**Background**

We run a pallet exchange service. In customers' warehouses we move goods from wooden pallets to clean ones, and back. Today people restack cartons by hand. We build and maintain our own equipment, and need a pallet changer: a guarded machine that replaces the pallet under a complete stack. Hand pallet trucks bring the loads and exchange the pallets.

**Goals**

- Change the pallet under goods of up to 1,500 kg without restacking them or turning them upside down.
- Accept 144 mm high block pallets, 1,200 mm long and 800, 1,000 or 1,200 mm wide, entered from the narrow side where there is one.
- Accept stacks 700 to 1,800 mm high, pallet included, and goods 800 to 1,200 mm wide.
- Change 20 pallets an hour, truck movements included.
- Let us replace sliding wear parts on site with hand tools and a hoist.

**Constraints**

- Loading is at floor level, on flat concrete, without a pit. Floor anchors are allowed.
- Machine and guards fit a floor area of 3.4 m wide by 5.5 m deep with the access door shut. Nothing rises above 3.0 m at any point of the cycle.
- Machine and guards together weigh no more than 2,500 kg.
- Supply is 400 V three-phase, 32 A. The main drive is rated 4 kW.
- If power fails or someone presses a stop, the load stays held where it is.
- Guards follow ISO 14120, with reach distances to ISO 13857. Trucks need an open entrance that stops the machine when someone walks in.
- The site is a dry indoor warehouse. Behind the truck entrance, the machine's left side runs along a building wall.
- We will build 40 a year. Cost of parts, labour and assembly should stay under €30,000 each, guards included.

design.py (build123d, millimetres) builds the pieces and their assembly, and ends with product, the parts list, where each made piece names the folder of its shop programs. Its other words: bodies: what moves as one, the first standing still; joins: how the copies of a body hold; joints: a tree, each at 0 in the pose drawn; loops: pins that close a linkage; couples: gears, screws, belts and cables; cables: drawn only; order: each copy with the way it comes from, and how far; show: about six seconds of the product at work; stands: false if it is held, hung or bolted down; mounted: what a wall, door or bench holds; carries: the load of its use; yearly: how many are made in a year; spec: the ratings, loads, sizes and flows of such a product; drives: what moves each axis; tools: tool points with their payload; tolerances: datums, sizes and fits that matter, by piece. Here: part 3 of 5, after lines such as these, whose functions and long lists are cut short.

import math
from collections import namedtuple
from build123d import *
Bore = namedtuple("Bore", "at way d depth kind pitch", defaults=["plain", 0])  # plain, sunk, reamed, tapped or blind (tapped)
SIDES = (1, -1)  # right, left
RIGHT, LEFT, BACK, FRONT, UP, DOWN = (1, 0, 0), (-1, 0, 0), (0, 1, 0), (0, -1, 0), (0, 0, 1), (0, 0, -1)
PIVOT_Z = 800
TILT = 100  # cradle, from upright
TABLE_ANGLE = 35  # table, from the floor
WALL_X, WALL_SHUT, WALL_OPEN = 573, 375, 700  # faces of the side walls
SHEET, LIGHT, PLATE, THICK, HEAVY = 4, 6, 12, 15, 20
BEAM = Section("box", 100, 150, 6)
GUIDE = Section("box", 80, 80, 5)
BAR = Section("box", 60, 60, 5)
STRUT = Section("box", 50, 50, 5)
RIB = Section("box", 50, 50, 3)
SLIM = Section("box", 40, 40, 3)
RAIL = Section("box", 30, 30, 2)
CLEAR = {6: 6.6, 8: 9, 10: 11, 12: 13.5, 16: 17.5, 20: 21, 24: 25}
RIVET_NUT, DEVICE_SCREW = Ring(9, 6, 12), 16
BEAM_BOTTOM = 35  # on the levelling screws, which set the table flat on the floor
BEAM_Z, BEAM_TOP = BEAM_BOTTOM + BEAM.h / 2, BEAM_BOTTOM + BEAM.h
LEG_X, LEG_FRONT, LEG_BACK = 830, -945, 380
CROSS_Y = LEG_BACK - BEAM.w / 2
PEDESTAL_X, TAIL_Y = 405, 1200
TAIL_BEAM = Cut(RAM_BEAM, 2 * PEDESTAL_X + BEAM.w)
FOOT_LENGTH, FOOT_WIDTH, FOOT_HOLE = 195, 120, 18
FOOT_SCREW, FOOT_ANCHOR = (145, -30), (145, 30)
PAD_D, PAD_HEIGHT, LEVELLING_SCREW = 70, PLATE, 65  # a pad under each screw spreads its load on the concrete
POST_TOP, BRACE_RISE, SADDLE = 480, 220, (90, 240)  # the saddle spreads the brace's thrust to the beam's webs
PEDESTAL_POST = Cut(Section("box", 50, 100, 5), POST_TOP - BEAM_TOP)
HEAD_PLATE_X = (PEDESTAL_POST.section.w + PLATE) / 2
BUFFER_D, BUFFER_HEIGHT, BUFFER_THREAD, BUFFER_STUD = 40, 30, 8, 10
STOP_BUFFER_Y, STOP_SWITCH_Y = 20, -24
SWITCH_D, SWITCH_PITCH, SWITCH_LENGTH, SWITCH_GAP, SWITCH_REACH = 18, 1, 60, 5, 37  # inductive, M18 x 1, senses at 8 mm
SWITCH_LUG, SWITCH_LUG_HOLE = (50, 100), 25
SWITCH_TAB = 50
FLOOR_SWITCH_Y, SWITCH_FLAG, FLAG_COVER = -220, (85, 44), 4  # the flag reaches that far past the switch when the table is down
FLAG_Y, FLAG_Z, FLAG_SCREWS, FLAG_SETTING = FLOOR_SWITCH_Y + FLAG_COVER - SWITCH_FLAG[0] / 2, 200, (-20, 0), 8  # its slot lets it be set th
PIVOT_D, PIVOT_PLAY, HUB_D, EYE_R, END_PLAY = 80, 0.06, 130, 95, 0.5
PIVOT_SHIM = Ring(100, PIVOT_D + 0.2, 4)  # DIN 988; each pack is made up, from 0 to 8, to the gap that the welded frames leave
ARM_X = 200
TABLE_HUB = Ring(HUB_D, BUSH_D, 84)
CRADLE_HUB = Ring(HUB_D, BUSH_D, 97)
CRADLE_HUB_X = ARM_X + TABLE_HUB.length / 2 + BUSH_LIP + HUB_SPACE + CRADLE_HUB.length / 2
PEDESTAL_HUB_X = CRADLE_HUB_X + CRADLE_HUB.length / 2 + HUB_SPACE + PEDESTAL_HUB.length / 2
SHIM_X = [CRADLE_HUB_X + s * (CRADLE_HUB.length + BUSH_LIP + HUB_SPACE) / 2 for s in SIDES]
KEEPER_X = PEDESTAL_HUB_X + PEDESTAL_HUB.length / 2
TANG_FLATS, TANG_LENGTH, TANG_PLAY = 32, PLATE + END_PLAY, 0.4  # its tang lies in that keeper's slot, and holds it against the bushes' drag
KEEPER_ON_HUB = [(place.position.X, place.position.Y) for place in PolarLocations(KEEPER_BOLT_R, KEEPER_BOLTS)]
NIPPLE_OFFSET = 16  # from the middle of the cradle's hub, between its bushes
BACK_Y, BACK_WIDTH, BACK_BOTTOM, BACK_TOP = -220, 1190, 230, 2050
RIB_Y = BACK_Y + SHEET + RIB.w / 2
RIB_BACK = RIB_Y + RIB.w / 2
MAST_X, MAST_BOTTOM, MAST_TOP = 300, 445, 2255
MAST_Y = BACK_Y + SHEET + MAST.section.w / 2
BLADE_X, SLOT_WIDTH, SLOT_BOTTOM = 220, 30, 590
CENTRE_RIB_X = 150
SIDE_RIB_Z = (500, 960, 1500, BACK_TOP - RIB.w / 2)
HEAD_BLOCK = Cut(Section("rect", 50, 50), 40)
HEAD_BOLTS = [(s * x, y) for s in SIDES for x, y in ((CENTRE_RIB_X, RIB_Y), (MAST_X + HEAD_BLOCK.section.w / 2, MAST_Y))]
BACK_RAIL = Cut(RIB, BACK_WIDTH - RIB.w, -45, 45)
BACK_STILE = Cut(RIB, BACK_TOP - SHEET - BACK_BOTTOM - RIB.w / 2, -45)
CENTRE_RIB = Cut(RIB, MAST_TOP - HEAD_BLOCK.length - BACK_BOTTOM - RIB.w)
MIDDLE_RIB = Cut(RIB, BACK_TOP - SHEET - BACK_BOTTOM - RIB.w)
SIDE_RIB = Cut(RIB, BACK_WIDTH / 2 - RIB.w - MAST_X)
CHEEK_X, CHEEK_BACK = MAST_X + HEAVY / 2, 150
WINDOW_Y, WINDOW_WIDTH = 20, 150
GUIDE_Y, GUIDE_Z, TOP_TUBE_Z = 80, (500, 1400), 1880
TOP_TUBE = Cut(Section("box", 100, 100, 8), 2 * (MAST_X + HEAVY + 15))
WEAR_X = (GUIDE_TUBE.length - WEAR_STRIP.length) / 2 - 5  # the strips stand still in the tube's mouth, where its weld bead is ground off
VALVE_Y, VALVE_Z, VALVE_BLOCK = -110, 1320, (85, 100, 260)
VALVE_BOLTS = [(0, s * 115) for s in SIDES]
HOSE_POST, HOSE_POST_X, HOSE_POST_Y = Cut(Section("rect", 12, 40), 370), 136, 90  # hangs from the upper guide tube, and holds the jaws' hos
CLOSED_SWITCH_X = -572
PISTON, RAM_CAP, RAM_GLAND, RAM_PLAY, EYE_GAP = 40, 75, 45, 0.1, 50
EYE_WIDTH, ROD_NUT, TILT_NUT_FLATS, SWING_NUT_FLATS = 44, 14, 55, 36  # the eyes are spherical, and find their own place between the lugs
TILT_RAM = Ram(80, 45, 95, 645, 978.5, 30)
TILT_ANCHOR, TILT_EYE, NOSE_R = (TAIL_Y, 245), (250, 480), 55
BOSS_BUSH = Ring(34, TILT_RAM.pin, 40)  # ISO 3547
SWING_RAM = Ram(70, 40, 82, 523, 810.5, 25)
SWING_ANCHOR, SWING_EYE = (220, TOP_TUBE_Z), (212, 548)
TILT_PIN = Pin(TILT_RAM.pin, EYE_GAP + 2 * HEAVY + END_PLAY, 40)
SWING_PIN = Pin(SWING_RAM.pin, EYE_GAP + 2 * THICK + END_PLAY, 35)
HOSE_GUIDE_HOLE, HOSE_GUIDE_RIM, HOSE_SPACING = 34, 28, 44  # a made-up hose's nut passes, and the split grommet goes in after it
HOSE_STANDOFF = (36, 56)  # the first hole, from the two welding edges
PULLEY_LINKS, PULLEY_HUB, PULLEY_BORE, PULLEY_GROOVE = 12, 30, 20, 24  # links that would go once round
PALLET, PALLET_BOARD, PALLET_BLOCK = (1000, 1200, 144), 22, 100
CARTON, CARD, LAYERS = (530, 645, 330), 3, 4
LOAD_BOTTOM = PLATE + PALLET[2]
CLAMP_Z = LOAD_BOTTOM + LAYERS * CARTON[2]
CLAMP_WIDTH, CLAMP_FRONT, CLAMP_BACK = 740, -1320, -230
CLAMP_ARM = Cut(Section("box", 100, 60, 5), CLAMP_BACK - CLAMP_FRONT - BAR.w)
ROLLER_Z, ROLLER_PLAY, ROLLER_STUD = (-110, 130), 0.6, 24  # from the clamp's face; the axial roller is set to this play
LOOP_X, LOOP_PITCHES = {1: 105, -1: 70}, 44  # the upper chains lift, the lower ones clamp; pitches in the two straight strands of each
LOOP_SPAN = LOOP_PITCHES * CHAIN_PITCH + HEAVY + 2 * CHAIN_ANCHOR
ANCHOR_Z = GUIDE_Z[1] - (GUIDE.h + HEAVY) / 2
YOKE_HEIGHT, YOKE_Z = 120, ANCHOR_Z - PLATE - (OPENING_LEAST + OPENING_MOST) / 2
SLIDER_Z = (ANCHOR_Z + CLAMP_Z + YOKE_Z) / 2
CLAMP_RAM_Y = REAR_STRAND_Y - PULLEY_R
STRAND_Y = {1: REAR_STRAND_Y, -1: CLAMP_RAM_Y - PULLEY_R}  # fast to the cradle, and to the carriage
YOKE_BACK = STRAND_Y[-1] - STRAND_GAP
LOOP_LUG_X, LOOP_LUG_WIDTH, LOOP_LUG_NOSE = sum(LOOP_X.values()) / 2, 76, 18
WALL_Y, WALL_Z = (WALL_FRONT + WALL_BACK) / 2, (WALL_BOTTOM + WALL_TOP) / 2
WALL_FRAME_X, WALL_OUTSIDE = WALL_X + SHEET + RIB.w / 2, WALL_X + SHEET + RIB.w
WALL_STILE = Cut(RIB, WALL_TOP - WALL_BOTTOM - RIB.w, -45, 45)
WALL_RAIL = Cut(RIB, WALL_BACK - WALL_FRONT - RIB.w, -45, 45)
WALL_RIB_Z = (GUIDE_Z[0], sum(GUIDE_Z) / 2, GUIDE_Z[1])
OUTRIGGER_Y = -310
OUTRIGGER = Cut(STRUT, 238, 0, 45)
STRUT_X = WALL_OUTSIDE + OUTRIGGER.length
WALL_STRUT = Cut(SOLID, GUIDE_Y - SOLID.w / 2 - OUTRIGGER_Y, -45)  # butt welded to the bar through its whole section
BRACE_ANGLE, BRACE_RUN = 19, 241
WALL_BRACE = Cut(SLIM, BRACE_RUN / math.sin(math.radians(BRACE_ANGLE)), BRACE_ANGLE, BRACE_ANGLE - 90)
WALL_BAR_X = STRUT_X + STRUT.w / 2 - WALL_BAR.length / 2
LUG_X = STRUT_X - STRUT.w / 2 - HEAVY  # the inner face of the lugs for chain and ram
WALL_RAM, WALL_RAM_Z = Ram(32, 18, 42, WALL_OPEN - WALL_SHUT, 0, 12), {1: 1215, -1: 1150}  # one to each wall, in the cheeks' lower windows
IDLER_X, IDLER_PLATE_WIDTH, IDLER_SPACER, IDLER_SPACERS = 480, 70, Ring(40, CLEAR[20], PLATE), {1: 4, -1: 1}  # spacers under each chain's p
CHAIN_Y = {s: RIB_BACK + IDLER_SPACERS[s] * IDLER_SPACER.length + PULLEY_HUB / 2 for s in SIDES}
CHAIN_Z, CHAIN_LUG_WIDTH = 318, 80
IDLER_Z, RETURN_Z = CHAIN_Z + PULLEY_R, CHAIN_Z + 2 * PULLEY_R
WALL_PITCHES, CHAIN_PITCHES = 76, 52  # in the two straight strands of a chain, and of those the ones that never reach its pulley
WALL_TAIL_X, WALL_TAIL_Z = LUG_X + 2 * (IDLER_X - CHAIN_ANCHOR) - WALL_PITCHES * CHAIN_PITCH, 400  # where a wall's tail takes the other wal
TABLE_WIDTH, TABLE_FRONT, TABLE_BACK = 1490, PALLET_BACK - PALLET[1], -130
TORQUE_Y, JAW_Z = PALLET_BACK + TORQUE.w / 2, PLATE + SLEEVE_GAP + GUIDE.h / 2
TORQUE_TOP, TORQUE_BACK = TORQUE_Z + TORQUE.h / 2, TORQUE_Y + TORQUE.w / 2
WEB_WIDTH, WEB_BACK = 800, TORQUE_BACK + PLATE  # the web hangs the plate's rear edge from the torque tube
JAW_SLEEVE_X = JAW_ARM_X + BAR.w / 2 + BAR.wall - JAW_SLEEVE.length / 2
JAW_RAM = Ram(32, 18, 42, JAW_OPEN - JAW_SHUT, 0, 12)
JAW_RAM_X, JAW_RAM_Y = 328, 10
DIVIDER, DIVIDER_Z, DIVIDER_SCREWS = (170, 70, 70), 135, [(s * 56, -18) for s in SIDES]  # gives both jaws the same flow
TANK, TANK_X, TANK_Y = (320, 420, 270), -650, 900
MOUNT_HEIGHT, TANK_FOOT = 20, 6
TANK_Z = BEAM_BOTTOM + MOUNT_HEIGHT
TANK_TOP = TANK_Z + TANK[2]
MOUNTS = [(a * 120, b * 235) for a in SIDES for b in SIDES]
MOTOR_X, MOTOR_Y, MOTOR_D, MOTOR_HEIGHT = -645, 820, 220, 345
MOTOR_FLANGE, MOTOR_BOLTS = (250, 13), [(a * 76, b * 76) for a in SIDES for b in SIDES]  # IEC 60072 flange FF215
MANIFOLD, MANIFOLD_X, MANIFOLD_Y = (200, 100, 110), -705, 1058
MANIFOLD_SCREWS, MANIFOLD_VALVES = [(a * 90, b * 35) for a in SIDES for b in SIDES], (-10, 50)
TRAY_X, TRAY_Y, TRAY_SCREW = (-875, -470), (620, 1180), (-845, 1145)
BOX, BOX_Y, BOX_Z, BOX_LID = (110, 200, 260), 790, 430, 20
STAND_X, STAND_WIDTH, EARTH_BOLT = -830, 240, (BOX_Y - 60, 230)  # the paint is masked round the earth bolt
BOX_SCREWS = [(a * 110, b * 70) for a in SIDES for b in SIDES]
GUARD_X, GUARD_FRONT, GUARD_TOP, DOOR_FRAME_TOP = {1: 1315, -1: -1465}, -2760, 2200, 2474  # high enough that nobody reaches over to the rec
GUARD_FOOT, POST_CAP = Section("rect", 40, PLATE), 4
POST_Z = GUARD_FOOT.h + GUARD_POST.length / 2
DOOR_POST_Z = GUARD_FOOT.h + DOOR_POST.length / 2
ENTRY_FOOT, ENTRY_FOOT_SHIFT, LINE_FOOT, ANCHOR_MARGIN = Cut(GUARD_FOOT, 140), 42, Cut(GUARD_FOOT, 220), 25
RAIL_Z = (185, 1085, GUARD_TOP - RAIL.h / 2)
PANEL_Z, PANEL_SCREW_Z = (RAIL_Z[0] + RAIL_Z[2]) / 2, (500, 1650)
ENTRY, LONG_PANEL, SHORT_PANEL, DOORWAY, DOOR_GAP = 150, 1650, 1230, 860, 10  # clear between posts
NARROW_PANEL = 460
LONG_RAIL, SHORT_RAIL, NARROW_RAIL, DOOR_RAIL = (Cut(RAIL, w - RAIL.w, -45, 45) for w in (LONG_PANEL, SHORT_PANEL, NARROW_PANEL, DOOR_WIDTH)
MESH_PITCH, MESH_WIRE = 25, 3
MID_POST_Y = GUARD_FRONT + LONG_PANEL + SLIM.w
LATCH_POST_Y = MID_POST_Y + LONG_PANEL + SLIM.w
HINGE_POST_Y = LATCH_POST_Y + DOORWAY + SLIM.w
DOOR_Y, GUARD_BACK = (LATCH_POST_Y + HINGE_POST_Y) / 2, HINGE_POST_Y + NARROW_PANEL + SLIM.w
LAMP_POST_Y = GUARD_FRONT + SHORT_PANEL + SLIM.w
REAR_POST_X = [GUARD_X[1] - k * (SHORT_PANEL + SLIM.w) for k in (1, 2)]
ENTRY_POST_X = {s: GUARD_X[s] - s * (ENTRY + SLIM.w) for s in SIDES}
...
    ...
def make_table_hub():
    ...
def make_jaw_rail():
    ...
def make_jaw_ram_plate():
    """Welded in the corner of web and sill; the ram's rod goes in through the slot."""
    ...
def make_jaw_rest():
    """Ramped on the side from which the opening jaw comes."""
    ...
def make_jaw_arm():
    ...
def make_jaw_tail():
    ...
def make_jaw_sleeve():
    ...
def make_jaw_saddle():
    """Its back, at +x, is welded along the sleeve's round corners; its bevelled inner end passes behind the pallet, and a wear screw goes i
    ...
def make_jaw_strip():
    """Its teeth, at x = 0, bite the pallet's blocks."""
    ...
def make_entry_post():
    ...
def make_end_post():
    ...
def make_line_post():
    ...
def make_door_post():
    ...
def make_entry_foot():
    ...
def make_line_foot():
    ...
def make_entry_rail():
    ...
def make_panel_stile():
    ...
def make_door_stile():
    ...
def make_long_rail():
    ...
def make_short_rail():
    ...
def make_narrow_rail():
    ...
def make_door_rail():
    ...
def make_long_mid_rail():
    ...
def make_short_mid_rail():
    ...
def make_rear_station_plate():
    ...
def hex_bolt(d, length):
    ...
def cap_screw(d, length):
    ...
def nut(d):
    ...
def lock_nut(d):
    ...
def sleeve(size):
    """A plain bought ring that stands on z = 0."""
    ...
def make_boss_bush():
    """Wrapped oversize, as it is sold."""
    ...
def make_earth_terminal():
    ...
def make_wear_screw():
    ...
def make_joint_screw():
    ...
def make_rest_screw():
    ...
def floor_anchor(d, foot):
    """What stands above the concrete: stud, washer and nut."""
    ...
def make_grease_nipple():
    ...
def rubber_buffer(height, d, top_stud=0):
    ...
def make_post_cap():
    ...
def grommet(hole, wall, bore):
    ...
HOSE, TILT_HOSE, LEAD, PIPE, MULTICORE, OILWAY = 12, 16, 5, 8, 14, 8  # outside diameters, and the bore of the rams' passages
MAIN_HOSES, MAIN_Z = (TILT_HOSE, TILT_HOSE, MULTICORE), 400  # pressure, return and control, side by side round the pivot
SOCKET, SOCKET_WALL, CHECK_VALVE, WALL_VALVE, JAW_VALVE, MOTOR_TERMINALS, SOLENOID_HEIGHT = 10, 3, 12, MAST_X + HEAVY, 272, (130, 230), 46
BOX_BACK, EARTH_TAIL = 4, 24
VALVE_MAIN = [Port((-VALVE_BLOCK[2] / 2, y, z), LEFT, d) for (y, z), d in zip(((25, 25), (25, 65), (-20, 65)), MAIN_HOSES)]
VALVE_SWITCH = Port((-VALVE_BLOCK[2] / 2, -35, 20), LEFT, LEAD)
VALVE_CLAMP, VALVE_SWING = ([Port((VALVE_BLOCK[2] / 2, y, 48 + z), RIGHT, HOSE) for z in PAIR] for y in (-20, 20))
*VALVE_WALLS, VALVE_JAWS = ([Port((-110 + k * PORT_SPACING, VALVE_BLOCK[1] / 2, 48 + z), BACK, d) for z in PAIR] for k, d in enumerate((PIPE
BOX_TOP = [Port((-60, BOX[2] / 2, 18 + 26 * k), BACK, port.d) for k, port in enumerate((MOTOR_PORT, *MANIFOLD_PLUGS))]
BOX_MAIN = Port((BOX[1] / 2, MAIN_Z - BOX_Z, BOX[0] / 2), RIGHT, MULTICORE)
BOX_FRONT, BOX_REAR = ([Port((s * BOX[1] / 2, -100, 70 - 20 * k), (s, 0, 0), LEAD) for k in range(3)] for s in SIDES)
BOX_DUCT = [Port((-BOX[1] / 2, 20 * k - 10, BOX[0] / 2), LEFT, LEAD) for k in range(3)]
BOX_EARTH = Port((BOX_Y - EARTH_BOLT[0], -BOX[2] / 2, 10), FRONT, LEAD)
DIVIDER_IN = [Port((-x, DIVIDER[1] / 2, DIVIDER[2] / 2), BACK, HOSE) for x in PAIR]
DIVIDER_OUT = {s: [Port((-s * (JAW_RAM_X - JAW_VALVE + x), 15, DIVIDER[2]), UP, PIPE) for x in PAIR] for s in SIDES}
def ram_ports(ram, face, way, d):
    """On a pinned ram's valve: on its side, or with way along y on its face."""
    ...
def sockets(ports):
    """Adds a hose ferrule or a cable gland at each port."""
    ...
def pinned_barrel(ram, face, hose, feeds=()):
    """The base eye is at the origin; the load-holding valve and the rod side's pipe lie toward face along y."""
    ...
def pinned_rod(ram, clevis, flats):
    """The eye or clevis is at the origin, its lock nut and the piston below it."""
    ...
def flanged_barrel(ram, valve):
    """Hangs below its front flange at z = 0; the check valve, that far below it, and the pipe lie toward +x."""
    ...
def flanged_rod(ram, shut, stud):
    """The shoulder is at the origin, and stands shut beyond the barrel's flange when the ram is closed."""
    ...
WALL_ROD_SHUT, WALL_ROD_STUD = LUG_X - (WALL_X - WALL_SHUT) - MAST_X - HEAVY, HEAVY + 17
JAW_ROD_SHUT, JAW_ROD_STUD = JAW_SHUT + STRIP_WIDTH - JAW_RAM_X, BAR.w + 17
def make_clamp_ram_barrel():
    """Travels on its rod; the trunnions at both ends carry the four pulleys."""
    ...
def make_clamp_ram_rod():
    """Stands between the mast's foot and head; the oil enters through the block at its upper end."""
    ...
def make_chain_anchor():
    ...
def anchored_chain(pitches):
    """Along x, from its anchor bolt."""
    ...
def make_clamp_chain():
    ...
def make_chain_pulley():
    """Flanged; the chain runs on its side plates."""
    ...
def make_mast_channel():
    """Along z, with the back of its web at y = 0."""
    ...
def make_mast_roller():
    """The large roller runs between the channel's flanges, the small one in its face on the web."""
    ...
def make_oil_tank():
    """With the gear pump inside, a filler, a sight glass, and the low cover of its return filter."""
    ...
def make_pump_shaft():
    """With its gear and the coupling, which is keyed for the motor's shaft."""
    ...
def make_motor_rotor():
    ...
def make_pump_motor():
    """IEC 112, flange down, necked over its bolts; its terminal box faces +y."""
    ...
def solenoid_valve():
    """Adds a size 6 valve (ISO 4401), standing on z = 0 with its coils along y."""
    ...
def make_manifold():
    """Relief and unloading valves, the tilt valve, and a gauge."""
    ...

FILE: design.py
def make_valve_block():
    """Lies on z = 0; four valves for swing, clamp, walls and jaws."""
    high, wide, long = VALVE_BLOCK
    with BuildPart() as valves:
        Box(long, wide, high, align=ON_BASE)
        with Locations([(x, 22, high) for x in (-75, -25, 25, 75)]):
            solenoid_valve()
        sockets([*VALVE_MAIN, VALVE_SWITCH, *VALVE_SWING, *VALVE_JAWS, *VALVE_CLAMP, *VALVE_WALLS[0], *VALVE_WALLS[1]])
        drill([Bore((z, y, 0), UP, CLEAR[8], high) for y, z in VALVE_BOLTS])
    return valves.part


def make_flow_divider():
    """Lies on z = 0: two gear sections on one shaft, between their port blocks."""
    w, h, deep = DIVIDER
    with BuildPart() as divider:
        Box(w, h, deep, align=ON_BASE)
        chamfer(divider.edges().filter_by(Axis.X), 5)
        sockets([*DIVIDER_IN, *DIVIDER_OUT[1], *DIVIDER_OUT[-1]])
        drill([Bore((x, y, 0), UP, CLEAR[8], deep) for x, y in DIVIDER_SCREWS])
    return divider.part


def make_junction_box():
    """Lies on z = 0, with its screwed lid on top and the plug for the control cabinet on its lower side."""
    deep, wide, high = BOX
    with BuildPart() as box:
        with BuildSketch():
            RectangleRounded(wide, high, 8)
        extrude(amount=deep)
        with BuildSketch(Plane.XY.offset(deep - BOX_LID)):
            Rectangle(wide, high)
            RectangleRounded(wide - 3, high - 3, 6.5, mode=Mode.SUBTRACT)
        extrude(amount=1.5, mode=Mode.SUBTRACT)
        with GridLocations(wide - 24, high - 24, 2, 2):
            round_bar(10, deep, deep + 2)
        Box(STAND_WIDTH, high - 30, BOX_BACK, align=ON_BASE)
        block(about(90, -40), (-high / 2 - 45, -high / 2), about(45, deep / 2))
        sockets([*BOX_TOP, BOX_MAIN, BOX_EARTH, *BOX_FRONT, *BOX_REAR, *BOX_DUCT])
        drill([Bore((x, y, 0), UP, CLEAR[6], BOX_BACK) for x, y in BOX_SCREWS])
    return box.part


def make_proximity_switch():
    """Its face is SWITCH_REACH below the lock nut, which stands on z = 0."""
    with BuildPart() as switch:
        round_bar(SWITCH_D, -SWITCH_REACH, SWITCH_LENGTH - SWITCH_REACH)
        hexagon(24, 0, 4)
    return switch.part


def make_barrier_housing():
    """Its foot is screwed to the back of the entry post at the origin; the lens looks past the post, along +x."""
    (w, deep, h), edge = BARRIER, -SLIM.w / 2
    with BuildPart() as housing:
        block((edge - w, edge), (0, deep), about(h))
        block((edge, 12), (0, BARRIER_FOOT), about(h - 20))
        with Locations(at((edge, deep / 2 + 4, 0), RIGHT)):
            round_bar(30, 0, 4)
        drill([Bore((0, 0, z), BACK, CLEAR[6], BARRIER_FOOT) for z in BARRIER_SCREWS])
    return housing.part


def make_stack_light_base():
    """Its angled foot is screwed to the post's face at the origin."""
    rise = LAMP_Z - LAMP_SCREW_Z
    with BuildPart() as base:
        with BuildSketch(Plane.XZ):
            Polygon((0, -10), (6, -10), (6, 8), (LAMP_REACH + 30, rise - 8), (LAMP_REACH + 30, rise), (0, rise), align=None)
        extrude(amount=17, both=True)
        with Locations((LAMP_REACH, 0, rise)):
            round_bar(LAMP_D, 0, LAMP_TIERS[0])
        drill([Bore((0, 0, 0), RIGHT, CLEAR[6], 6)])
    return base.part


def lamp_tier(height):
    with BuildPart() as tier:
        round_bar(LAMP_D, 0, height)
        chamfer(tier.edges().filter_by(GeomType.CIRCLE), 1.5)
    return tier.part


def make_control_station():
    with BuildPart() as station:
        with BuildSketch():
            RectangleRounded(*STATION[:2], 8)
        extrude(amount=STATION[2])
        drill([Bore((x, 0, 0), UP, CLEAR[6], STATION[2]) for x in STATION_SCREWS])
        drill([Bore((x, 0, STATION_FLOOR), UP, 12, STATION[2]) for x in STATION_SCREWS])
    return station.part


def push_button(head):
    with BuildPart() as button:
        round_bar(22, 0, head / 2.5)
        round_bar(head, head / 2.5, head / 1.5)
        fillet(button.edges().group_by(Axis.Z)[-1], head / 6)
    return button.part


def make_reset_key_switch():
    with BuildPart() as switch:
        round_bar(28, 0, 14)
        block(about(20), about(3), (14, 40))
    return switch.part


def interlock_body(size):
    with BuildPart() as interlock:
        Box(*size, align=ON_BASE)
        chamfer(interlock.edges().group_by(Axis.Z)[-1], 4)
        drill([Bore((0, y - sum(INTERLOCK_SCREWS) / 2, 0), UP, CLEAR[6], size[2]) for y in INTERLOCK_SCREWS])
    return interlock.part


def make_door_handle():
    (span, reach), foot = HANDLE, Plane((-HANDLE[0] / 2, 0, 0))
    with BuildPart() as handle:
        with BuildLine(Plane.XZ):
            FilletPolyline((-span / 2, 0), (-span / 2, reach), (span / 2, reach), (span / 2, 0), radius=2 * HANDLE_D)
        with BuildSketch(foot):
            Circle(HANDLE_D / 2)
        sweep()
    return handle.part


def make_hinge_pin_half():
    """Welded along the door post's outer face."""
    with BuildPart() as half:
        round_bar(HINGE_D, -HINGE_HALF, 0)
        block((-HINGE_D / 2, 0), (0, HINGE_D), (-HINGE_HALF, 0))
        round_bar(HINGE_PIN - 0.1, 0, HINGE_PIN_LENGTH)
        round_bar(6, HINGE_PIN_LENGTH - DEVICE_SCREW, HINGE_PIN_LENGTH, Mode.SUBTRACT)
    return half.part


def make_hinge_socket_half():
    """Its cranked leaf is welded on the door's stile."""
    reach, gap = HINGE_X - GUARD_X[1] - RAIL.w / 2, HINGE_Y - HINGE_POST_Y + SLIM.w / 2 + DOOR_GAP
    with BuildPart() as half:
        round_bar(HINGE_D - 1, 0, HINGE_HALF)
        block((-8, 0), (-gap - 12, 0), (0, HINGE_HALF))
        block((-reach, 0), (-gap - 12, -gap - 2), (0, HINGE_HALF))
        round_bar(HINGE_PIN, 0, HINGE_HALF, Mode.SUBTRACT)
    return half.part


def welded_mesh(width):
    """Upright wires on z = 0, and level wires welded over them."""
    height, side = RAIL_Z[2] - RAIL_Z[0], MESH_WIRE
    columns, rows = int(width / MESH_PITCH) + 1, int(height / MESH_PITCH) + 1
    upright, level = Cylinder(side / 2, height, rotation=(90, 0, 0)), Cylinder(side / 2, width, rotation=(0, 90, 0))
    return Compound([Pos(0, 0, side / 2) * place * upright for place in GridLocations(MESH_PITCH, 0, columns, 1)]
                    + [Pos(0, 0, 1.3 * side) * place * level for place in GridLocations(0, MESH_PITCH, 1, rows)])


# ================================================================ what the machine works on
def make_pallet():
    w, length, h = PALLET
    board, side = PALLET_BOARD, PALLET_BLOCK
    xs, ys = [k * (w - side) / 2 for k in (-1, 0, 1)], [k * (length - side) / 2 for k in (-1, 0, 1)]
    with BuildPart() as pallet:
        for x in xs:
            block(about(side, x), about(length), (0, board))
            block(about(side, x), about(length), (h - 2 * board, h - board))
            for y in ys:
                block(about(side, x), about(side, y), (board, h - 2 * board))
        for y in ys[::2]:
            block(about(w), about(side, y), (0, board))
        for k in range(-3, 4):
            block(about(w), about(side + 20, k * (length - side - 20) / 6), (h - board, h))
    return pallet.part


def make_carton():
    with BuildPart() as carton:
        Box(*CARTON, align=ON_BASE)
        chamfer(carton.edges(), 4)
        block(about(CARTON[0] - 2 * CARD), about(CARTON[1] - 2 * CARD), (CARD, CARTON[2] - CARD), Mode.SUBTRACT)
        for z in (0, CARTON[2]):
            block(about(CARTON[0]), about(CARD), about(CARD, z), Mode.SUBTRACT)  # where the flaps meet
    return carton.part


def carton_places():
    """Two cartons lengthwise and one across in each layer, turned about from layer to layer."""
    w, length, h = CARTON
    x = WALL_X - w
    for layer in range(LAYERS):
        pair_y, single_y = (-length / 2, -length - w / 2) if layer % 2 == 0 else (-w - length / 2, -w / 2)
        z = LOAD_BOTTOM + layer * h
        yield from (Pos(x + s * w / 2, BACK_Y + pair_y, z) for s in SIDES)
        yield Pos(x, BACK_Y + single_y, z) * Rot(0, 0, 90)


# ================================================================ where the pieces lie
def square_frame(width, height):
    """Places, in a frame's plane, for its two uprights and its two rails; all are mitred with their long side at +x."""
    return [Pos(s * width / 2, 0, 0) * Rot(0, 0, 90 - 90 * s) for s in SIDES], [at((0, 0, s * height / 2), RIGHT, (0, 0, s)) for s in SIDES]


def panel_place(x, y, outward):
    """A guard panel about its middle: its x runs along the fence, its -y points out of the cell."""
    return Pos(x, y, PANEL_Z) * Rot(0, 0, {RIGHT: 90, BACK: 180, LEFT: -90}[outward])


def wall_place(side):
    return Pos(side * WALL_FRAME_X, WALL_Y, WALL_Z) * Rot(0, 0, 90)


def outward(side, x, y, z):
    """On the given side, with the piece's z pointing out of the machine and its x to the rear."""
    return at((side * x, y, z), (side, 0, 0), BACK)


def inward(side, x, y, z):
    return at((side * x, y, z), (-side, 0, 0), BACK)


def pin_ends(x, size, point):
    """For a ram pin on each side: its place, its retainer's and its screw's."""
    head = x + (size.grip - END_PLAY) / 2
    return [[outward(s, head, *point) for s in SIDES], [inward(s, head - size.grip - SHEET / 2, *point) for s in SIDES], [inward(s, head - size.grip - SHEET, *point) for s in SIDES]]


TILT_TIP, SWING_BASE, SWING_TIP = swung(TILT_EYE, TILT), swung(SWING_ANCHOR, TILT), swung(SWING_EYE, TABLE_ANGLE)
TILT_BARRELS = {s: aimed(s * CHEEK_X, TILT_ANCHOR, TILT_TIP) for s in SIDES}
SWING_BARRELS = {s: aimed(s * ARM_X, SWING_BASE, SWING_TIP) for s in SIDES}
TILT_OUT, SWING_OUT = math.dist(TILT_ANCHOR, TILT_TIP), math.dist(SWING_BASE, SWING_TIP)
PIN_SETS = [pin_ends(CHEEK_X, TILT_PIN, TILT_ANCHOR), pin_ends(CHEEK_X, TILT_PIN, TILT_TIP), pin_ends(ARM_X, SWING_PIN, SWING_BASE), pin_ends(ARM_X, SWING_PIN, SWING_TIP)]
FOOT_Z = BEAM_BOTTOM - THICK / 2

FEET = [handed(s, FOOT_Z) * Pos(LEG_X - BEAM.w / 2, y, 0) for y in (LEG_FRONT + FOOT_WIDTH / 2, LEG_BACK - FOOT_WIDTH / 2) for s in SIDES]
FEET += [handed(s, FOOT_Z) * Pos(PEDESTAL_X, TAIL_Y - BEAM.w / 2, 0) * Rot(0, 0, 90) for s in SIDES]
LEVELLERS, ANCHORS = ([tuple((place * Pos(*hole, 0)).position)[:2] for place in FEET] for hole in (FOOT_SCREW, FOOT_ANCHOR))
LEVELLERS += [TRAY_SCREW]
SLIDES = [CRADLE * along_x(s * WEAR_X, GUIDE_Y, z) for z in GUIDE_Z for s in SIDES] + [TABLE * along_x(s * JAW_SLEEVE_X, TORQUE_Y, JAW_Z) for s in SIDES]
WEAR_FACES = [slide * Rot(0, 0, 90 * k) * Pos(GUIDE.w / 2 - GUIDE.wall, 0, 0) for slide in SLIDES for k in range(4)]  # on the tubes' inner walls, with x outward
FLAG = TABLE * along_x((TABLE_WIDTH + PLATE) / 2, FLAG_Y, FLAG_Z)
DIVIDER_PLACE = TABLE * at((0, WEB_BACK, DIVIDER_Z), BACK, LEFT)
UPRIGHT_LUG_Y = GUIDE_Y + GUIDE.w / 2 + SWITCH_GAP + SWITCH_REACH - LIGHT / 2
CLOSED_TAB_Z = TORQUE_TOP + SWITCH_GAP + SWITCH_REACH - LIGHT / 2
FLOOR_TAB_X = TABLE_WIDTH / 2 + PLATE + SWITCH_GAP + SWITCH_REACH - LIGHT / 2
SWITCHES = [
    at((-PEDESTAL_X, UPRIGHT_LUG_Y + LIGHT / 2, GUIDE_Z[0]), BACK),
    Pos(-PEDESTAL_X, 0, 0) * STOP * at((0, STOP_SWITCH_Y, -PLATE / 2), DOWN),
    outward(1, FLOOR_TAB_X + LIGHT / 2, FLOOR_SWITCH_Y, BEAM_TOP + SWITCH_TAB / 2),
    CRADLE * Pos(CLOSED_SWITCH_X, RIB_BACK + SWITCH_TAB / 2, CLOSED_TAB_Z + LIGHT / 2),
]
ON_CHEEK = at((-MAST_X - HEAVY, VALVE_Y, VALVE_Z), LEFT, UP)
VALVES, PUMP, MANIFOLD_PLACE = CRADLE * ON_CHEEK, Pos(MOTOR_X, MOTOR_Y, TANK_TOP), Pos(MANIFOLD_X, MANIFOLD_Y, TANK_TOP)
LOOP_LUG_Z = {1: ANCHOR_Z, -1: CLAMP_Z + YOKE_Z}  # of the rear strands, and of the front ones
LOOP_ENDS = [(strand, s, t) for strand in SIDES for s in SIDES for t in SIDES]  # rear or front, right or left, upper or lower
LOOP_ANCHORS = [CRADLE * at((s * LOOP_X[t], STRAND_Y[strand], LOOP_LUG_Z[strand] + t * HEAVY / 2), RIGHT, (0, 0, t)) for strand, s, t in LOOP_ENDS]
WALL_ANCHORS = [CRADLE * at((s * LUG_X, CHAIN_Y[s], CHAIN_Z), BACK, (-s, 0, 0)) for s in SIDES]  # of each wall's own chain
WALL_ANCHORS += [CRADLE * at((s * WALL_TAIL_X, CHAIN_Y[-s], RETURN_Z), BACK, (s, 0, 0)) for s in SIDES]  # and, on its tail, of the other wall's
IDLERS = {s: CRADLE * at((-s * IDLER_X, RIB_BACK, IDLER_Z), BACK) for s in SIDES}  # a wall's chain turns on the far side of the cradle
ANCHOR_NUTS = at((0, 0, 0), RIGHT), at((-HEAVY, 0, 0), LEFT)  # they lock each other across the lug
SWING_FEEDS = ram_ports(SWING_RAM, 1, BACK, HOSE)
WALL_BARRELS = {s: CRADLE * outward(s, MAST_X + HEAVY, WINDOW_Y, WALL_RAM_Z[s]) for s in SIDES}
JAW_BARRELS = {s: TABLE * at((s * JAW_RAM_X, JAW_RAM_Y, JAW_Z), (s, 0, 0), UP) for s in SIDES}
LOOP_HOSE_X, ARM_HOSE_X = -PEDESTAL_X - HEAD_PLATE_X - PLATE / 2 - HOSE_STANDOFF[0], -ARM_X + EYE_GAP / 2 + THICK + HOSE_STANDOFF[0]
BASE_GUIDE, CRADLE_GUIDE, TABLE_GUIDE = (110, 660), (RIB_BACK + HOSE_STANDOFF[1], SIDE_RIB_Z[1]), (165, 635)  # (y, z)
POST_GUIDE = (HOSE_POST_X - HOSE_POST.section.w / 2 - HOSE_STANDOFF[0], HOSE_POST_Y + 10, GUIDE_Z[1] - GUIDE.h / 2 - HOSE_POST.length + 10)
HOSE_GUIDES = [at((LOOP_HOSE_X, *BASE_GUIDE), (0, -1, 1), LEFT), CRADLE * at((LOOP_HOSE_X, *CRADLE_GUIDE), DOWN, LEFT)]
JAW_HOSE_GUIDES = [CRADLE * at(POST_GUIDE, DOWN, LEFT), TABLE * at((ARM_HOSE_X, *TABLE_GUIDE), (0, 1, -1), RIGHT)]
JUNCTION = at((STAND_X - PLATE / 2, BOX_Y, BOX_Z), LEFT, FRONT)
EARTH = at((STAND_X - PLATE / 2, *EARTH_BOLT), LEFT, FRONT)
LONG_PANELS = [panel_place(GUARD_X[1], y - (LONG_PANEL + SLIM.w) / 2, RIGHT) for y in (MID_POST_Y, LATCH_POST_Y)]
SHORT_PANELS = [panel_place(x + (SHORT_PANEL + SLIM.w) / 2, GUARD_BACK, BACK) for x in REAR_POST_X] + [panel_place(GUARD_X[-1], (GUARD_FRONT + LAMP_POST_Y) / 2, LEFT)]
FILLER = panel_place(GUARD_X[1], (HINGE_POST_Y + GUARD_BACK) / 2, RIGHT)
PANELS = [(place, LONG_PANEL) for place in LONG_PANELS] + [(place, SHORT_PANEL) for place in SHORT_PANELS] + [(FILLER, NARROW_PANEL)]
DOOR = panel_place(GUARD_X[1], DOOR_Y, RIGHT)
ON_MESH = along_y(0, -RAIL.h / 2, 0)
ENTRY_X = {s: (GUARD_X[s] + ENTRY_POST_X[s]) / 2 for s in SIDES}
ENTRY_RAIL_Y = GUARD_FRONT - (SLIM.w - RAIL.w) / 2
ENTRY_FEET = [at((x + way * ENTRY_FOOT_SHIFT, GUARD_FRONT, GUARD_FOOT.h / 2), (way, 0, 0), (0, way, 0)) for s in SIDES for x, way in ((GUARD_X[s], s), (ENTRY_POST_X[s], -s))]
LINE_FEET = [along_x(x, y, GUARD_FOOT.h / 2) for x, y in ((GUARD_X[1], MID_POST_Y), (GUARD_X[1], LATCH_POST_Y), (GUARD_X[1], HINGE_POST_Y), (GUARD_X[-1], LAMP_POST_Y))]
LINE_FEET += [along_y(x, GUARD_BACK, GUARD_FOOT.h / 2) for x in REAR_POST_X] + [along_x(GUARD_X[1], GUARD_BACK, GUARD_FOOT.h / 2)]
ENTRY_POSTS = [Pos(ENTRY_POST_X[s], GUARD_FRONT, POST_Z) * Rot(0, 0, 90) for s in SIDES]
END_POSTS = [Pos(GUARD_X[s], GUARD_FRONT, POST_Z) * Rot(0, 0, 90) for s in SIDES] + [Pos(REAR_POST_X[1], GUARD_BACK, POST_Z)]
LINE_POSTS = [Pos(GUARD_X[1], MID_POST_Y, POST_Z) * Rot(0, 0, 90), Pos(REAR_POST_X[0], GUARD_BACK, POST_Z)]
LAMP_POST = Pos(GUARD_X[-1], LAMP_POST_Y, POST_Z) * Rot(0, 0, -90)
CORNER_POST = Pos(GUARD_X[1], GUARD_BACK, POST_Z) * Rot(0, 0, 180)
DOOR_POSTS = [Pos(GUARD_X[1], y, DOOR_POST_Z) * Rot(0, 0, turn) for y, turn in ((LATCH_POST_Y, -90), (HINGE_POST_Y, 90))]
RIVET_NUTS = [(f"{kind} post-{k}", post * at(hole.at, hole.way)) for kind, posts, holes in (
    ("Entry", ENTRY_POSTS, ENTRY_POST_HOLES), ("End", END_POSTS, END_POST_HOLES), ("Line", LINE_POSTS, LINE_POST_HOLES), ("Lamp", [LAMP_POST], LAMP_POST_HOLES),
    ("Door", DOOR_POSTS, DOOR_POST_HOLES), ("Corner", [CORNER_POST], CORNER_POST_HOLES))
    for k, post in enumerate(posts, 1) for hole in holes]
POST_TOPS = [(x, GUARD_FRONT, GUARD_TOP) for s in SIDES for x in (GUARD_X[s], ENTRY_POST_X[s])] + [(GUARD_X[1], MID_POST_Y, GUARD_TOP)]
POST_TOPS += [(GUARD_X[1], y, DOOR_FRAME_TOP) for y in (LATCH_POST_Y, HINGE_POST_Y)] + [(GUARD_X[-1], LAMP_POST_Y, GUARD_TOP)] + [(x, GUARD_BACK, GUARD_TOP) for x in (*REAR_POST_X, GUARD_X[1])]
BARRIERS = {s: [Pos(ENTRY_POST_X[s], GUARD_FRONT + SLIM.w / 2, z) * Rot(0, 90 + 90 * s, 0) for z in BEAM_HEIGHTS] for s in SIDES}
LAMP = Pos(GUARD_X[-1] + SLIM.w / 2, LAMP_POST_Y, LAMP_SCREW_Z)
LAMP_X = GUARD_X[-1] + SLIM.w / 2 + LAMP_REACH
STRAP, DUCT_FLANGE = along_x(GUARD_X[-1] + (SLIM.w + SHEET) / 2, LAMP_POST_Y, DUCT_Z), at((STAND_X - (PLATE + SHEET) / 2, DUCT_Y, DUCT_Z), LEFT, FRONT)
JOINT_SCREWS = [duct_place(k) * at(hole.at, LEFT) for k, holes in DUCT_HOLES.items() for hole in holes]
LATCH_BAR_Y, LATCH_BAR_TOP = LATCH_POST_Y + (SLIM.w + LATCH_BAR.length) / 2, GUARD_TOP + LATCH_BAR_GAP + GUARD_FOOT.h
INTERLOCK_X, INTERLOCK_Y = GUARD_X[1] + INTERLOCK_SHIFT, LATCH_BAR_Y + sum(INTERLOCK_SCREWS) / 2
STATION_PLATE_X = GUARD_X[-1] - RAIL.h / 2 - 1.8 * MESH_WIRE - LIGHT / 2
STATION_PLACE = at((STATION_PLATE_X - LIGHT / 2, STATION_Y + STATION_SHIFT, STATION_Z), LEFT, BACK)
REAR_STATIONS = [at((REAR_STATION_X, GUARD_BACK + RAIL.h / 2 + y, REAR_STATION_Z), (0, s, 0), (s, 0, 0)) for s, y in ((1, 1.8 * MESH_WIRE + LIGHT), (-1, -LIGHT))]  # outside and inside

if __name__ == "__main__":
    leg, rear_beam, beam_cap, foot, rib_cap, bar_cap = make_leg(), make_rear_beam(), make_beam_cap(), make_foot(), make_rib_cap(), make_bar_cap()
    pedestal_post, pedestal_brace, pedestal_plate, pedestal_gusset = make_pedestal_post(), make_pedestal_brace(), make_pedestal_plate(), make_pedestal_gusset()
    pedestal_hub, stop_pad, switch_tab, tilt_lug, hose_guide = make_pedestal_hub(), make_stop_pad(), make_switch_tab(), make_tilt_lug(), make_hose_guide()
    pivot_shim, pivot_bush, keeper, tilt_pin, swing_pin, pin_retainer = sleeve(PIVOT_SHIM), make_pivot_bush(), make_keeper(), make_tilt_pin(), make_swing_pin(), make_pin_retainer()
    back_stile, centre_rib, side_rib, mast_channel, head_block = make_back_stile(), make_centre_rib(), make_side_rib(), make_mast_channel(), make_head_block()
    cradle_cheek, cradle_hub, ram_boss, top_tube_cap, swing_lug = make_cradle_cheek(), make_cradle_hub(), make_ram_boss(), make_top_tube_cap(), make_swing_lug()
    guide_tube, clamp_arm, clamp_blade, anchor_lug, yoke_lug = make_guide_tube(), make_clamp_arm(), make_clamp_blade(), make_anchor_lug(), make_yoke_lug()
    side_wall, wall_stile, wall_rail, wall_rib, outrigger = make_side_wall(), make_wall_stile(), make_wall_rail(), make_wall_rib(), make_outrigger()
    wall_strut, wall_brace, corner_gusset, wall_link, chain_lug = make_wall_strut(), make_wall_brace(), make_corner_gusset(), make_wall_link(), make_chain_lug()
    wall_bar, wall_chain, chain_anchor, boss_bush, rivet_nut = make_wall_bar(), anchored_chain(CHAIN_PITCHES), make_chain_anchor(), make_boss_bush(), sleeve(RIVET_NUT)
    wall_tail, tail_lug, ram_lug, wall_ram_plate, idler_plate, idler_spacer = make_wall_tail(), make_tail_lug(), make_ram_lug(), make_wall_ram_plate(), make_idler_plate(), make_idler_spacer()
    wear_strip, wear_shim, jaw_rail, entry_guide, jaw_hose_guide = make_wear_strip(), make_wear_shim(), make_jaw_rail(), make_entry_guide(), make_jaw_hose_guide()
    levelling_pad, narrow_rail, rear_station_plate, control_station, stop_button = make_levelling_pad(), make_narrow_rail(), make_rear_station_plate(), make_control_station(), push_button(40)
    table_cheek, arm_plate, table_hub, jaw_ram_plate, jaw_rest = make_table_cheek(), make_arm_plate(), make_table_hub(), make_jaw_ram_plate(), make_jaw_rest()
    rail_web, jaw_arm, jaw_tail, jaw_sleeve, jaw_saddle, jaw_strip = make_rail_web(), make_jaw_arm(), make_jaw_tail(), make_jaw_sleeve(), make_jaw_saddle(), make_jaw_strip()
    entry_post, end_post, line_post, door_post = make_entry_post(), make_end_post(), make_line_post(), make_door_post()
    entry_foot, line_foot, entry_rail, panel_stile, door_stile = make_entry_foot(), make_line_foot(), make_entry_rail(), make_panel_stile(), make_door_stile()
    long_rail, short_rail, door_rail, long_mid_rail, short_mid_rail = make_long_rail(), make_short_rail(), make_door_rail(), make_long_mid_rail(), make_short_mid_rail()
    entry_mesh, long_mesh, short_mesh, door_mesh = welded_mesh(ENTRY - MESH_WIRE), *(welded_mesh(rail.length) for rail in (LONG_RAIL, SHORT_RAIL, DOOR_RAIL))
    tilt_barrel, tilt_rod = pinned_barrel(TILT_RAM, -1, TILT_HOSE), pinned_rod(TILT_RAM, True, TILT_NUT_FLATS)
    swing_barrel, swing_rod = pinned_barrel(SWING_RAM, 1, HOSE, SWING_FEEDS), pinned_rod(SWING_RAM, False, SWING_NUT_FLATS)
    wall_barrel, wall_rod = flanged_barrel(WALL_RAM, WALL_VALVE), flanged_rod(WALL_RAM, WALL_ROD_SHUT, WALL_ROD_STUD)
    jaw_barrel, jaw_rod = flanged_barrel(JAW_RAM, JAW_VALVE), flanged_rod(JAW_RAM, JAW_ROD_SHUT, JAW_ROD_STUD)
    clamp_chain, pulley, mast_roller = make_clamp_chain(), make_chain_pulley(), make_mast_roller()
    proximity_switch, barrier_housing, post_cap, carton = make_proximity_switch(), make_barrier_housing(), make_post_cap(), make_carton()
    hinge_pin_half, hinge_socket_half, hinge_washer, grease_nipple = make_hinge_pin_half(), make_hinge_socket_half(), sleeve(HINGE_WASHER), make_grease_nipple()
    brace_saddle, buffer, pack_mount = make_brace_saddle(), rubber_buffer(BUFFER_HEIGHT, BUFFER_THREAD), rubber_buffer(MOUNT_HEIGHT, 10, 20)
    machine_anchor, guard_anchor, wear_screw, rest_screw = floor_anchor(16, BEAM_BOTTOM), floor_anchor(10, GUARD_FOOT.h), make_wear_screw(), make_rest_screw()
    hose_grommet, joint_screw = grommet(HOSE_GUIDE_HOLE, LIGHT, max(MAIN_HOSES) + 0.5), make_joint_screw()
    keeper_bolt, retainer_bolt, head_bolt, motor_bolt, levelling_screw = hex_bolt(10, 25), hex_bolt(8, 16), hex_bolt(16, 50), hex_bolt(12, 25), hex_bolt(20, LEVELLING_SCREW)
    flange_screw, rail_screw, valve_screw, device_screw = cap_screw(8, 35), cap_screw(10, 40), cap_screw(8, 100), cap_screw(6, DEVICE_SCREW)
    chain_nut, levelling_nut, nut_10, nut_12, nut_20, nut_24 = nut(12), nut(20), lock_nut(10), lock_nut(12), lock_nut(20), lock_nut(24)
    wall_uprights, wall_rails = square_frame(WALL_RAIL.length, WALL_STILE.length)

    assembly = Compound(children=[
        along_x(0, CROSS_Y, BEAM_Z) * make_cross_beam(),  # Cross beam-1
        *[along_y(s * LEG_X, (LEG_FRONT + LEG_BACK) / 2, BEAM_Z) * leg for s in SIDES],  # Leg
        *[along_y(s * PEDESTAL_X, (CROSS_Y + TAIL_Y) / 2, BEAM_Z) * rear_beam for s in SIDES],  # Rear beam
        along_x(0, TAIL_Y, BEAM_Z) * make_tail_beam(),  # Tail beam-1
        *[along_y(s * LEG_X, y, BEAM_Z) * beam_cap for y in (LEG_FRONT + SHEET / 2, LEG_BACK - SHEET / 2) for s in SIDES],  # Beam cap
        *[along_x(s * (TAIL_BEAM.length + SHEET) / 2, TAIL_Y, BEAM_Z) * beam_cap for s in SIDES],  # Beam cap
        *[place * foot for place in FEET],  # Foot
        *[Pos(x, y, BEAM_BOTTOM) * machine_anchor for x, y in ANCHORS],  # Machine anchor
        *[Pos(x, y, PAD_HEIGHT / 2) * levelling_pad for x, y in LEVELLERS],  # Levelling pad
        *[Pos(x, y, PAD_HEIGHT + LEVELLING_SCREW) * levelling_screw for x, y in LEVELLERS],  # Levelling screw
        *[Pos(x, y, BEAM_BOTTOM) * levelling_nut for x, y in LEVELLERS],  # Levelling nut
        *[Pos(s * PEDESTAL_X, CROSS_Y, (BEAM_TOP + POST_TOP) / 2) * pedestal_post for s in SIDES],  # Pedestal post
        *[Pos(s * PEDESTAL_X, LEG_BACK + BRACE_RISE, BEAM_TOP + PLATE / 2) * brace_saddle for s in SIDES],  # Brace saddle
        *[at((s * PEDESTAL_X, LEG_BACK + BRACE_RISE / 2, BEAM_TOP + PLATE + BRACE_RISE / 2), (0, 1, -1), (0, 1, 1)) * pedestal_brace for s in SIDES],  # Pedestal brace
        *[along_x(s * (PEDESTAL_X + t * HEAD_PLATE_X), 0, 0) * pedestal_plate for t in SIDES for s in SIDES],  # Pedestal plate
        *[at((s * (PEDESTAL_X + PEDESTAL_POST.section.w / 2), CROSS_Y, BEAM_TOP), (0, -s, 0), (s, 0, 0)) * pedestal_gusset for s in SIDES],  # Pedestal gusset
        *[outward(s, PEDESTAL_HUB_X, 0, PIVOT_Z) * pedestal_hub for s in SIDES],  # Pedestal hub
        *[Pos(s * PEDESTAL_X, 0, 0) * STOP * stop_pad for s in SIDES],  # Stop pad
        *[Pos(s * PEDESTAL_X, 0, 0) * STOP * Pos(0, STOP_BUFFER_Y, PLATE / 2) * buffer for s in SIDES],  # Buffer
        along_y(-PEDESTAL_X, UPRIGHT_LUG_Y, GUIDE_Z[0] + SWITCH_LUG[1] / 2 - SWITCH_LUG_HOLE) * make_switch_lug(),  # Switch lug-1
        along_x(FLOOR_TAB_X, FLOOR_SWITCH_Y, BEAM_TOP + SWITCH_TAB / 2) * switch_tab,  # Switch tab-1
        *[at((s * (CHEEK_X + t * (EYE_GAP + HEAVY) / 2), *TILT_ANCHOR), (s, 0, 0), (0, s, 0)) * tilt_lug for t in SIDES for s in SIDES],  # Tilt lug
        Pos(0, 0, BEAM_BOTTOM - PLATE / 2) * make_pack_tray(),  # Pack tray-1
        along_x(STAND_X, 0, 0) * make_box_stand(),  # Box stand-1
        *[Pos(TANK_X + x, TANK_Y + y, BEAM_BOTTOM) * pack_mount for x, y in MOUNTS],  # Pack mount
        *[Pos(TANK_X + x, TANK_Y + y, TANK_Z + TANK_FOOT) * nut_10 for x, y in MOUNTS],  # Mount nut
        Pos(TANK_X, TANK_Y, TANK_Z) * make_oil_tank(),  # Oil tank-1
        PUMP * make_pump_shaft(),  # Pump shaft-1
        PUMP * make_pump_motor(),  # Pump motor-1
        PUMP * make_motor_rotor(),  # Motor rotor-1
        MANIFOLD_PLACE * make_manifold(),  # Manifold-1
        *[PUMP * Pos(x, y, MOTOR_FLANGE[1]) * motor_bolt for x, y in MOTOR_BOLTS],  # Motor bolt, thread lock
        *[MANIFOLD_PLACE * Pos(x, y, MANIFOLD[2]) * cap_screw(8, 120) for x, y in MANIFOLD_SCREWS],  # Manifold screw
        *[place * hose_guide for place in HOSE_GUIDES],  # Hose guide
        *[place * jaw_hose_guide for place in JAW_HOSE_GUIDES],  # Jaw hose guide
        *[place * Pos(k * HOSE_SPACING, 0, 0) * hose_grommet for place, count in zip(HOSE_GUIDES + JAW_HOSE_GUIDES, (3, 3, 2, 2)) for k in range(count)],  # Grommet
        JUNCTION * make_junction_box(),  # Junction box-1
        *[JUNCTION * Pos(x, y, BOX_BACK) * device_screw for x, y in BOX_SCREWS],  # Device screw
        EARTH * make_earth_terminal(),  # Earth terminal-1
        EARTH * Pos(0, 0, 1) * hex_bolt(8, 12),  # Earth bolt-1
        *[place * proximity_switch for place in SWITCHES],  # Proximity switch

        outward(1, KEEPER_X, 0, PIVOT_Z) * make_pivot_shaft(),  # Pivot shaft-1
        *[outward(s, x - PIVOT_SHIM.length / 2, 0, PIVOT_Z) * pivot_shim for s in SIDES for x in SHIM_X],  # Pivot shim
        *[outward(s, KEEPER_X + PLATE / 2, 0, PIVOT_Z) * keeper for s in SIDES],  # Keeper
        *[outward(s, KEEPER_X + PLATE, 0, PIVOT_Z) * Pos(x, y, 0) * keeper_bolt for s in SIDES for x, y in KEEPER_ON_HUB],  # Keeper bolt, thread lock
        *[at((s * x + t * hub.length / 2, 0, PIVOT_Z), (t, 0, 0)) * pivot_bush for x, hub in ((CRADLE_HUB_X, CRADLE_HUB), (ARM_X, TABLE_HUB)) for s in SIDES for t in SIDES],  # Pivot bush
        *[CRADLE * at((s * (CRADLE_HUB_X - NIPPLE_OFFSET), HUB_D / 2, PIVOT_Z), BACK) * grease_nipple for s in SIDES],  # Grease nipple
        *[TABLE * at((s * ARM_X, HUB_D / 2, PIVOT_Z), BACK) * grease_nipple for s in SIDES],  # Grease nipple
        *[TILT_BARRELS[s] * tilt_barrel for s in SIDES],  # Tilt ram barrel
        *[TILT_BARRELS[s] * Pos(0, 0, TILT_OUT) * tilt_rod for s in SIDES],  # Tilt ram rod
        *[SWING_BARRELS[s] * swing_barrel for s in SIDES],  # Swing ram barrel
        *[SWING_BARRELS[s] * Pos(0, 0, SWING_OUT) * swing_rod for s in SIDES],  # Swing ram rod
        *[place * tilt_pin for pins in PIN_SETS[:2] for place in pins[0]],  # Tilt pin
        *[place * swing_pin for pins in PIN_SETS[2:] for place in pins[0]],  # Swing pin
        *[place * pin_retainer for pins in PIN_SETS for place in pins[1]],  # Pin retainer

        outward(1, KEEPER_X + TANG_LENGTH + SHEET / 2, 0, PIVOT_Z) * pin_retainer,  # Pin retainer-9
        *[place * retainer_bolt for pins in PIN_SETS for place in pins[2]],  # Retainer bolt, thread lock
        outward(1, KEEPER_X + TANG_LENGTH + SHEET, 0, PIVOT_Z) * retainer_bolt,  # Retainer bolt, thread lock-9

        CRADLE * along_y(0, BACK_Y + SHEET / 2, 0) * make_back_wall(),  # Back wall-1
        CRADLE * at((0, RIB_Y, BACK_BOTTOM + RIB.w / 2), RIGHT, DOWN) * make_back_rail(),  # Back rail-1
        CRADLE * Pos(0, RIB_BACK, BACK_BOTTOM + RIB.w - corner_radius(RIB) - PLATE / 2) * make_belly_rib(),  # Belly rib-1
        *[CRADLE * Pos(s * BACK_RAIL.length / 2, RIB_Y, BACK_TOP - SHEET - BACK_STILE.length / 2) * Rot(0, 0, 90 - 90 * s) * back_stile for s in SIDES],  # Back stile
        *[CRADLE * Pos(s * BACK_RAIL.length / 2, RIB_Y, BACK_TOP - SHEET / 2) * rib_cap for s in SIDES],  # Rib cap
        CRADLE * Pos(0, RIB_Y, BACK_TOP - SHEET - MIDDLE_RIB.length / 2) * make_middle_rib(),  # Middle rib-1
        CRADLE * Pos(0, RIB_Y, BACK_TOP - SHEET / 2) * rib_cap,  # Rib cap-3
        *[CRADLE * Pos(s * CENTRE_RIB_X, RIB_Y, BACK_BOTTOM + RIB.w + CENTRE_RIB.length / 2) * centre_rib for s in SIDES],  # Centre rib
        *[CRADLE * Pos(s * MAST_X, MAST_Y, (MAST_BOTTOM + MAST_TOP) / 2) * Rot(0, 0, 90 * s) * mast_channel for s in SIDES],  # Mast channel
        *[CRADLE * along_x(s * (MAST_X + SIDE_RIB.length / 2), RIB_Y, z) * side_rib for s in SIDES for z in SIDE_RIB_Z],  # Side rib
        CRADLE * Pos(0, 0, MAST_BOTTOM - HEAVY / 2) * make_mast_foot(),  # Mast foot-1
        *[CRADLE * Pos(x, y, MAST_TOP - HEAD_BLOCK.length / 2) * head_block for x, y in HEAD_BOLTS],  # Head block
        CRADLE * Pos(0, 0, MAST_TOP + HEAVY / 2) * make_mast_head(),  # Mast head-1
        *[CRADLE * Pos(x, y, MAST_TOP + HEAVY) * head_bolt for x, y in HEAD_BOLTS],  # Head bolt
        *[CRADLE * along_x(s * CHEEK_X, 0, 0) * cradle_cheek for s in SIDES],  # Cradle cheek
        *[CRADLE * outward(s, CRADLE_HUB_X, 0, PIVOT_Z) * cradle_hub for s in SIDES],  # Cradle hub
        *[CRADLE * along_x(s * CHEEK_X, *TILT_EYE) * ram_boss for s in SIDES],  # Ram boss
        *[CRADLE * outward(s, CHEEK_X - BOSS_BUSH.length / 2, *TILT_EYE) * boss_bush for s in SIDES],  # Boss bush
        *[CRADLE * along_x(0, GUIDE_Y, z) * guide_tube for z in GUIDE_Z],  # Guide tube
        CRADLE * Pos(HOSE_POST_X, HOSE_POST_Y, GUIDE_Z[1] - (GUIDE.h + HOSE_POST.length) / 2) * make_hose_post(),  # Hose post-1
        CRADLE * along_x(0, GUIDE_Y, TOP_TUBE_Z) * make_top_tube(),  # Top tube-1
        *[CRADLE * along_x(s * (TOP_TUBE.length + SHEET) / 2, GUIDE_Y, TOP_TUBE_Z) * top_tube_cap for s in SIDES],  # Top tube cap
        *[CRADLE * along_x(s * (ARM_X + t * (EYE_GAP + THICK) / 2), 0, 0) * swing_lug for t in SIDES for s in SIDES],  # Swing lug
        *[CRADLE * Pos(s * LOOP_LUG_X, STRAND_Y[1], LOOP_LUG_Z[1]) * anchor_lug for s in SIDES],  # Anchor lug
        CRADLE * Pos(CLOSED_SWITCH_X, RIB_BACK + SWITCH_TAB / 2, CLOSED_TAB_Z) * switch_tab,  # Switch tab-2
        VALVES * make_valve_block(),  # Valve block-1
        *[VALVES * Pos(z, y, VALVE_BLOCK[0]) * valve_screw for y, z in VALVE_BOLTS],  # Valve screw

        CRADLE * Pos(0, (CLAMP_FRONT + CLAMP_BACK) / 2, CLAMP_Z + LIGHT / 2) * make_clamp_plate(),  # Clamp plate-1
        *[CRADLE * along_y(s * BLADE_X, CLAMP_BACK - CLAMP_ARM.length / 2, CLAMP_Z + LIGHT + BAR.h / 2) * clamp_arm for s in SIDES],  # Clamp arm
        CRADLE * along_x(0, CLAMP_FRONT + BAR.w / 2, CLAMP_Z + LIGHT + BAR.h / 2) * make_clamp_nose(),  # Clamp nose-1
        CRADLE * along_x(0, (CLAMP_FRONT + CLAMP_BACK) / 2, CLAMP_Z + LIGHT + BAR.h / 2) * make_clamp_rib(),  # Clamp rib-1
        *[CRADLE * along_x(s * (CLAMP_WIDTH - SHEET) / 2, CLAMP_FRONT + BAR.w / 2, CLAMP_Z + LIGHT + BAR.h / 2) * bar_cap for s in SIDES],  # Bar cap
        *[CRADLE * along_x(s * BLADE_X, 0, CLAMP_Z) * clamp_blade for s in SIDES],  # Clamp blade
        CRADLE * along_y(0, YOKE_BACK - THICK / 2, CLAMP_Z + YOKE_Z) * make_clamp_yoke(),  # Clamp yoke-1
        *[CRADLE * Pos(s * LOOP_LUG_X, STRAND_Y[-1], LOOP_LUG_Z[-1]) * Rot(0, 0, 180) * yoke_lug for s in SIDES],  # Yoke lug
        *[CRADLE * outward(s, BLADE_X + HEAVY / 2, MAST_Y, CLAMP_Z + z) * mast_roller for s in SIDES for z in ROLLER_Z],  # Mast roller
        *[CRADLE * inward(s, BLADE_X - HEAVY / 2, MAST_Y, CLAMP_Z + z) * nut_24 for s in SIDES for z in ROLLER_Z],  # Roller nut
        CRADLE * Pos(0, CLAMP_RAM_Y, MAST_BOTTOM) * make_clamp_ram_rod(),  # Clamp ram rod-1
        CRADLE * Pos(0, CLAMP_RAM_Y, SLIDER_Z) * make_clamp_ram_barrel(),  # Clamp ram barrel-1
        *[CRADLE * at((0, CLAMP_RAM_Y, z), way) * nut_24 for z, way in ((MAST_BOTTOM - HEAVY, DOWN), (MAST_TOP + HEAVY, UP))],  # Clamp ram nut
        *[CRADLE * along_x(s * LOOP_X[t], CLAMP_RAM_Y, SLIDER_Z + t * LOOP_SPAN / 2) * pulley for s in SIDES for t in SIDES],  # Chain pulley
        *[CRADLE * outward(s, LOOP_X[t] + PULLEY_HUB / 2, CLAMP_RAM_Y, SLIDER_Z + t * LOOP_SPAN / 2) * nut_20 for s in SIDES for t in SIDES],  # Pulley nut
        *[place * clamp_chain for place in LOOP_ANCHORS[:4]],  # Clamp chain
        *[place * chain_anchor for place in LOOP_ANCHORS[4:]],  # Chain anchor
        *[place * side * chain_nut for place in LOOP_ANCHORS for side in ANCHOR_NUTS],  # Chain nut

        *[CRADLE * along_x(s * (WALL_X + SHEET / 2), WALL_Y, WALL_Z) * side_wall for s in SIDES],  # Side wall
        *[CRADLE * wall_place(s) * place * wall_stile for s in SIDES for place in wall_uprights],  # Wall stile
        *[CRADLE * wall_place(s) * place * wall_rail for s in SIDES for place in wall_rails],  # Wall rail
        *[CRADLE * along_y(s * WALL_FRAME_X, WALL_Y, z) * wall_rib for s in SIDES for z in WALL_RIB_Z],  # Wall rib
        *[CRADLE * handed(s, z) * at((WALL_OUTSIDE + OUTRIGGER.length / 2, OUTRIGGER_Y, 0), RIGHT, FRONT) * outrigger for s in SIDES for z in GUIDE_Z],  # Outrigger
        *[CRADLE * handed(s, z) * at((STRUT_X, OUTRIGGER_Y + WALL_STRUT.length / 2, 0), BACK, RIGHT) * wall_strut for s in SIDES for z in GUIDE_Z],  # Wall strut
        *[CRADLE * handed(s, z) * along_y(WALL_OUTSIDE + BRACE_RUN, OUTRIGGER_Y - STRUT.w / 2, 0) * Rot(0, -BRACE_ANGLE, 0) * Pos(0, 0, WALL_BRACE.length / 2) * Rot(0, 0, 180) * wall_brace for s in SIDES for z in GUIDE_Z],  # Wall brace
        *[CRADLE * handed(s, z) * Pos(STRUT_X - STRUT.w / 2, OUTRIGGER_Y + STRUT.w / 2, 0) * Rot(0, 0, 90) * corner_gusset for s in SIDES for z in GUIDE_Z],  # Corner gusset
        *[CRADLE * outward(s, WALL_BAR_X, GUIDE_Y, z) * wall_bar for s in SIDES for z in GUIDE_Z],  # Wall bar
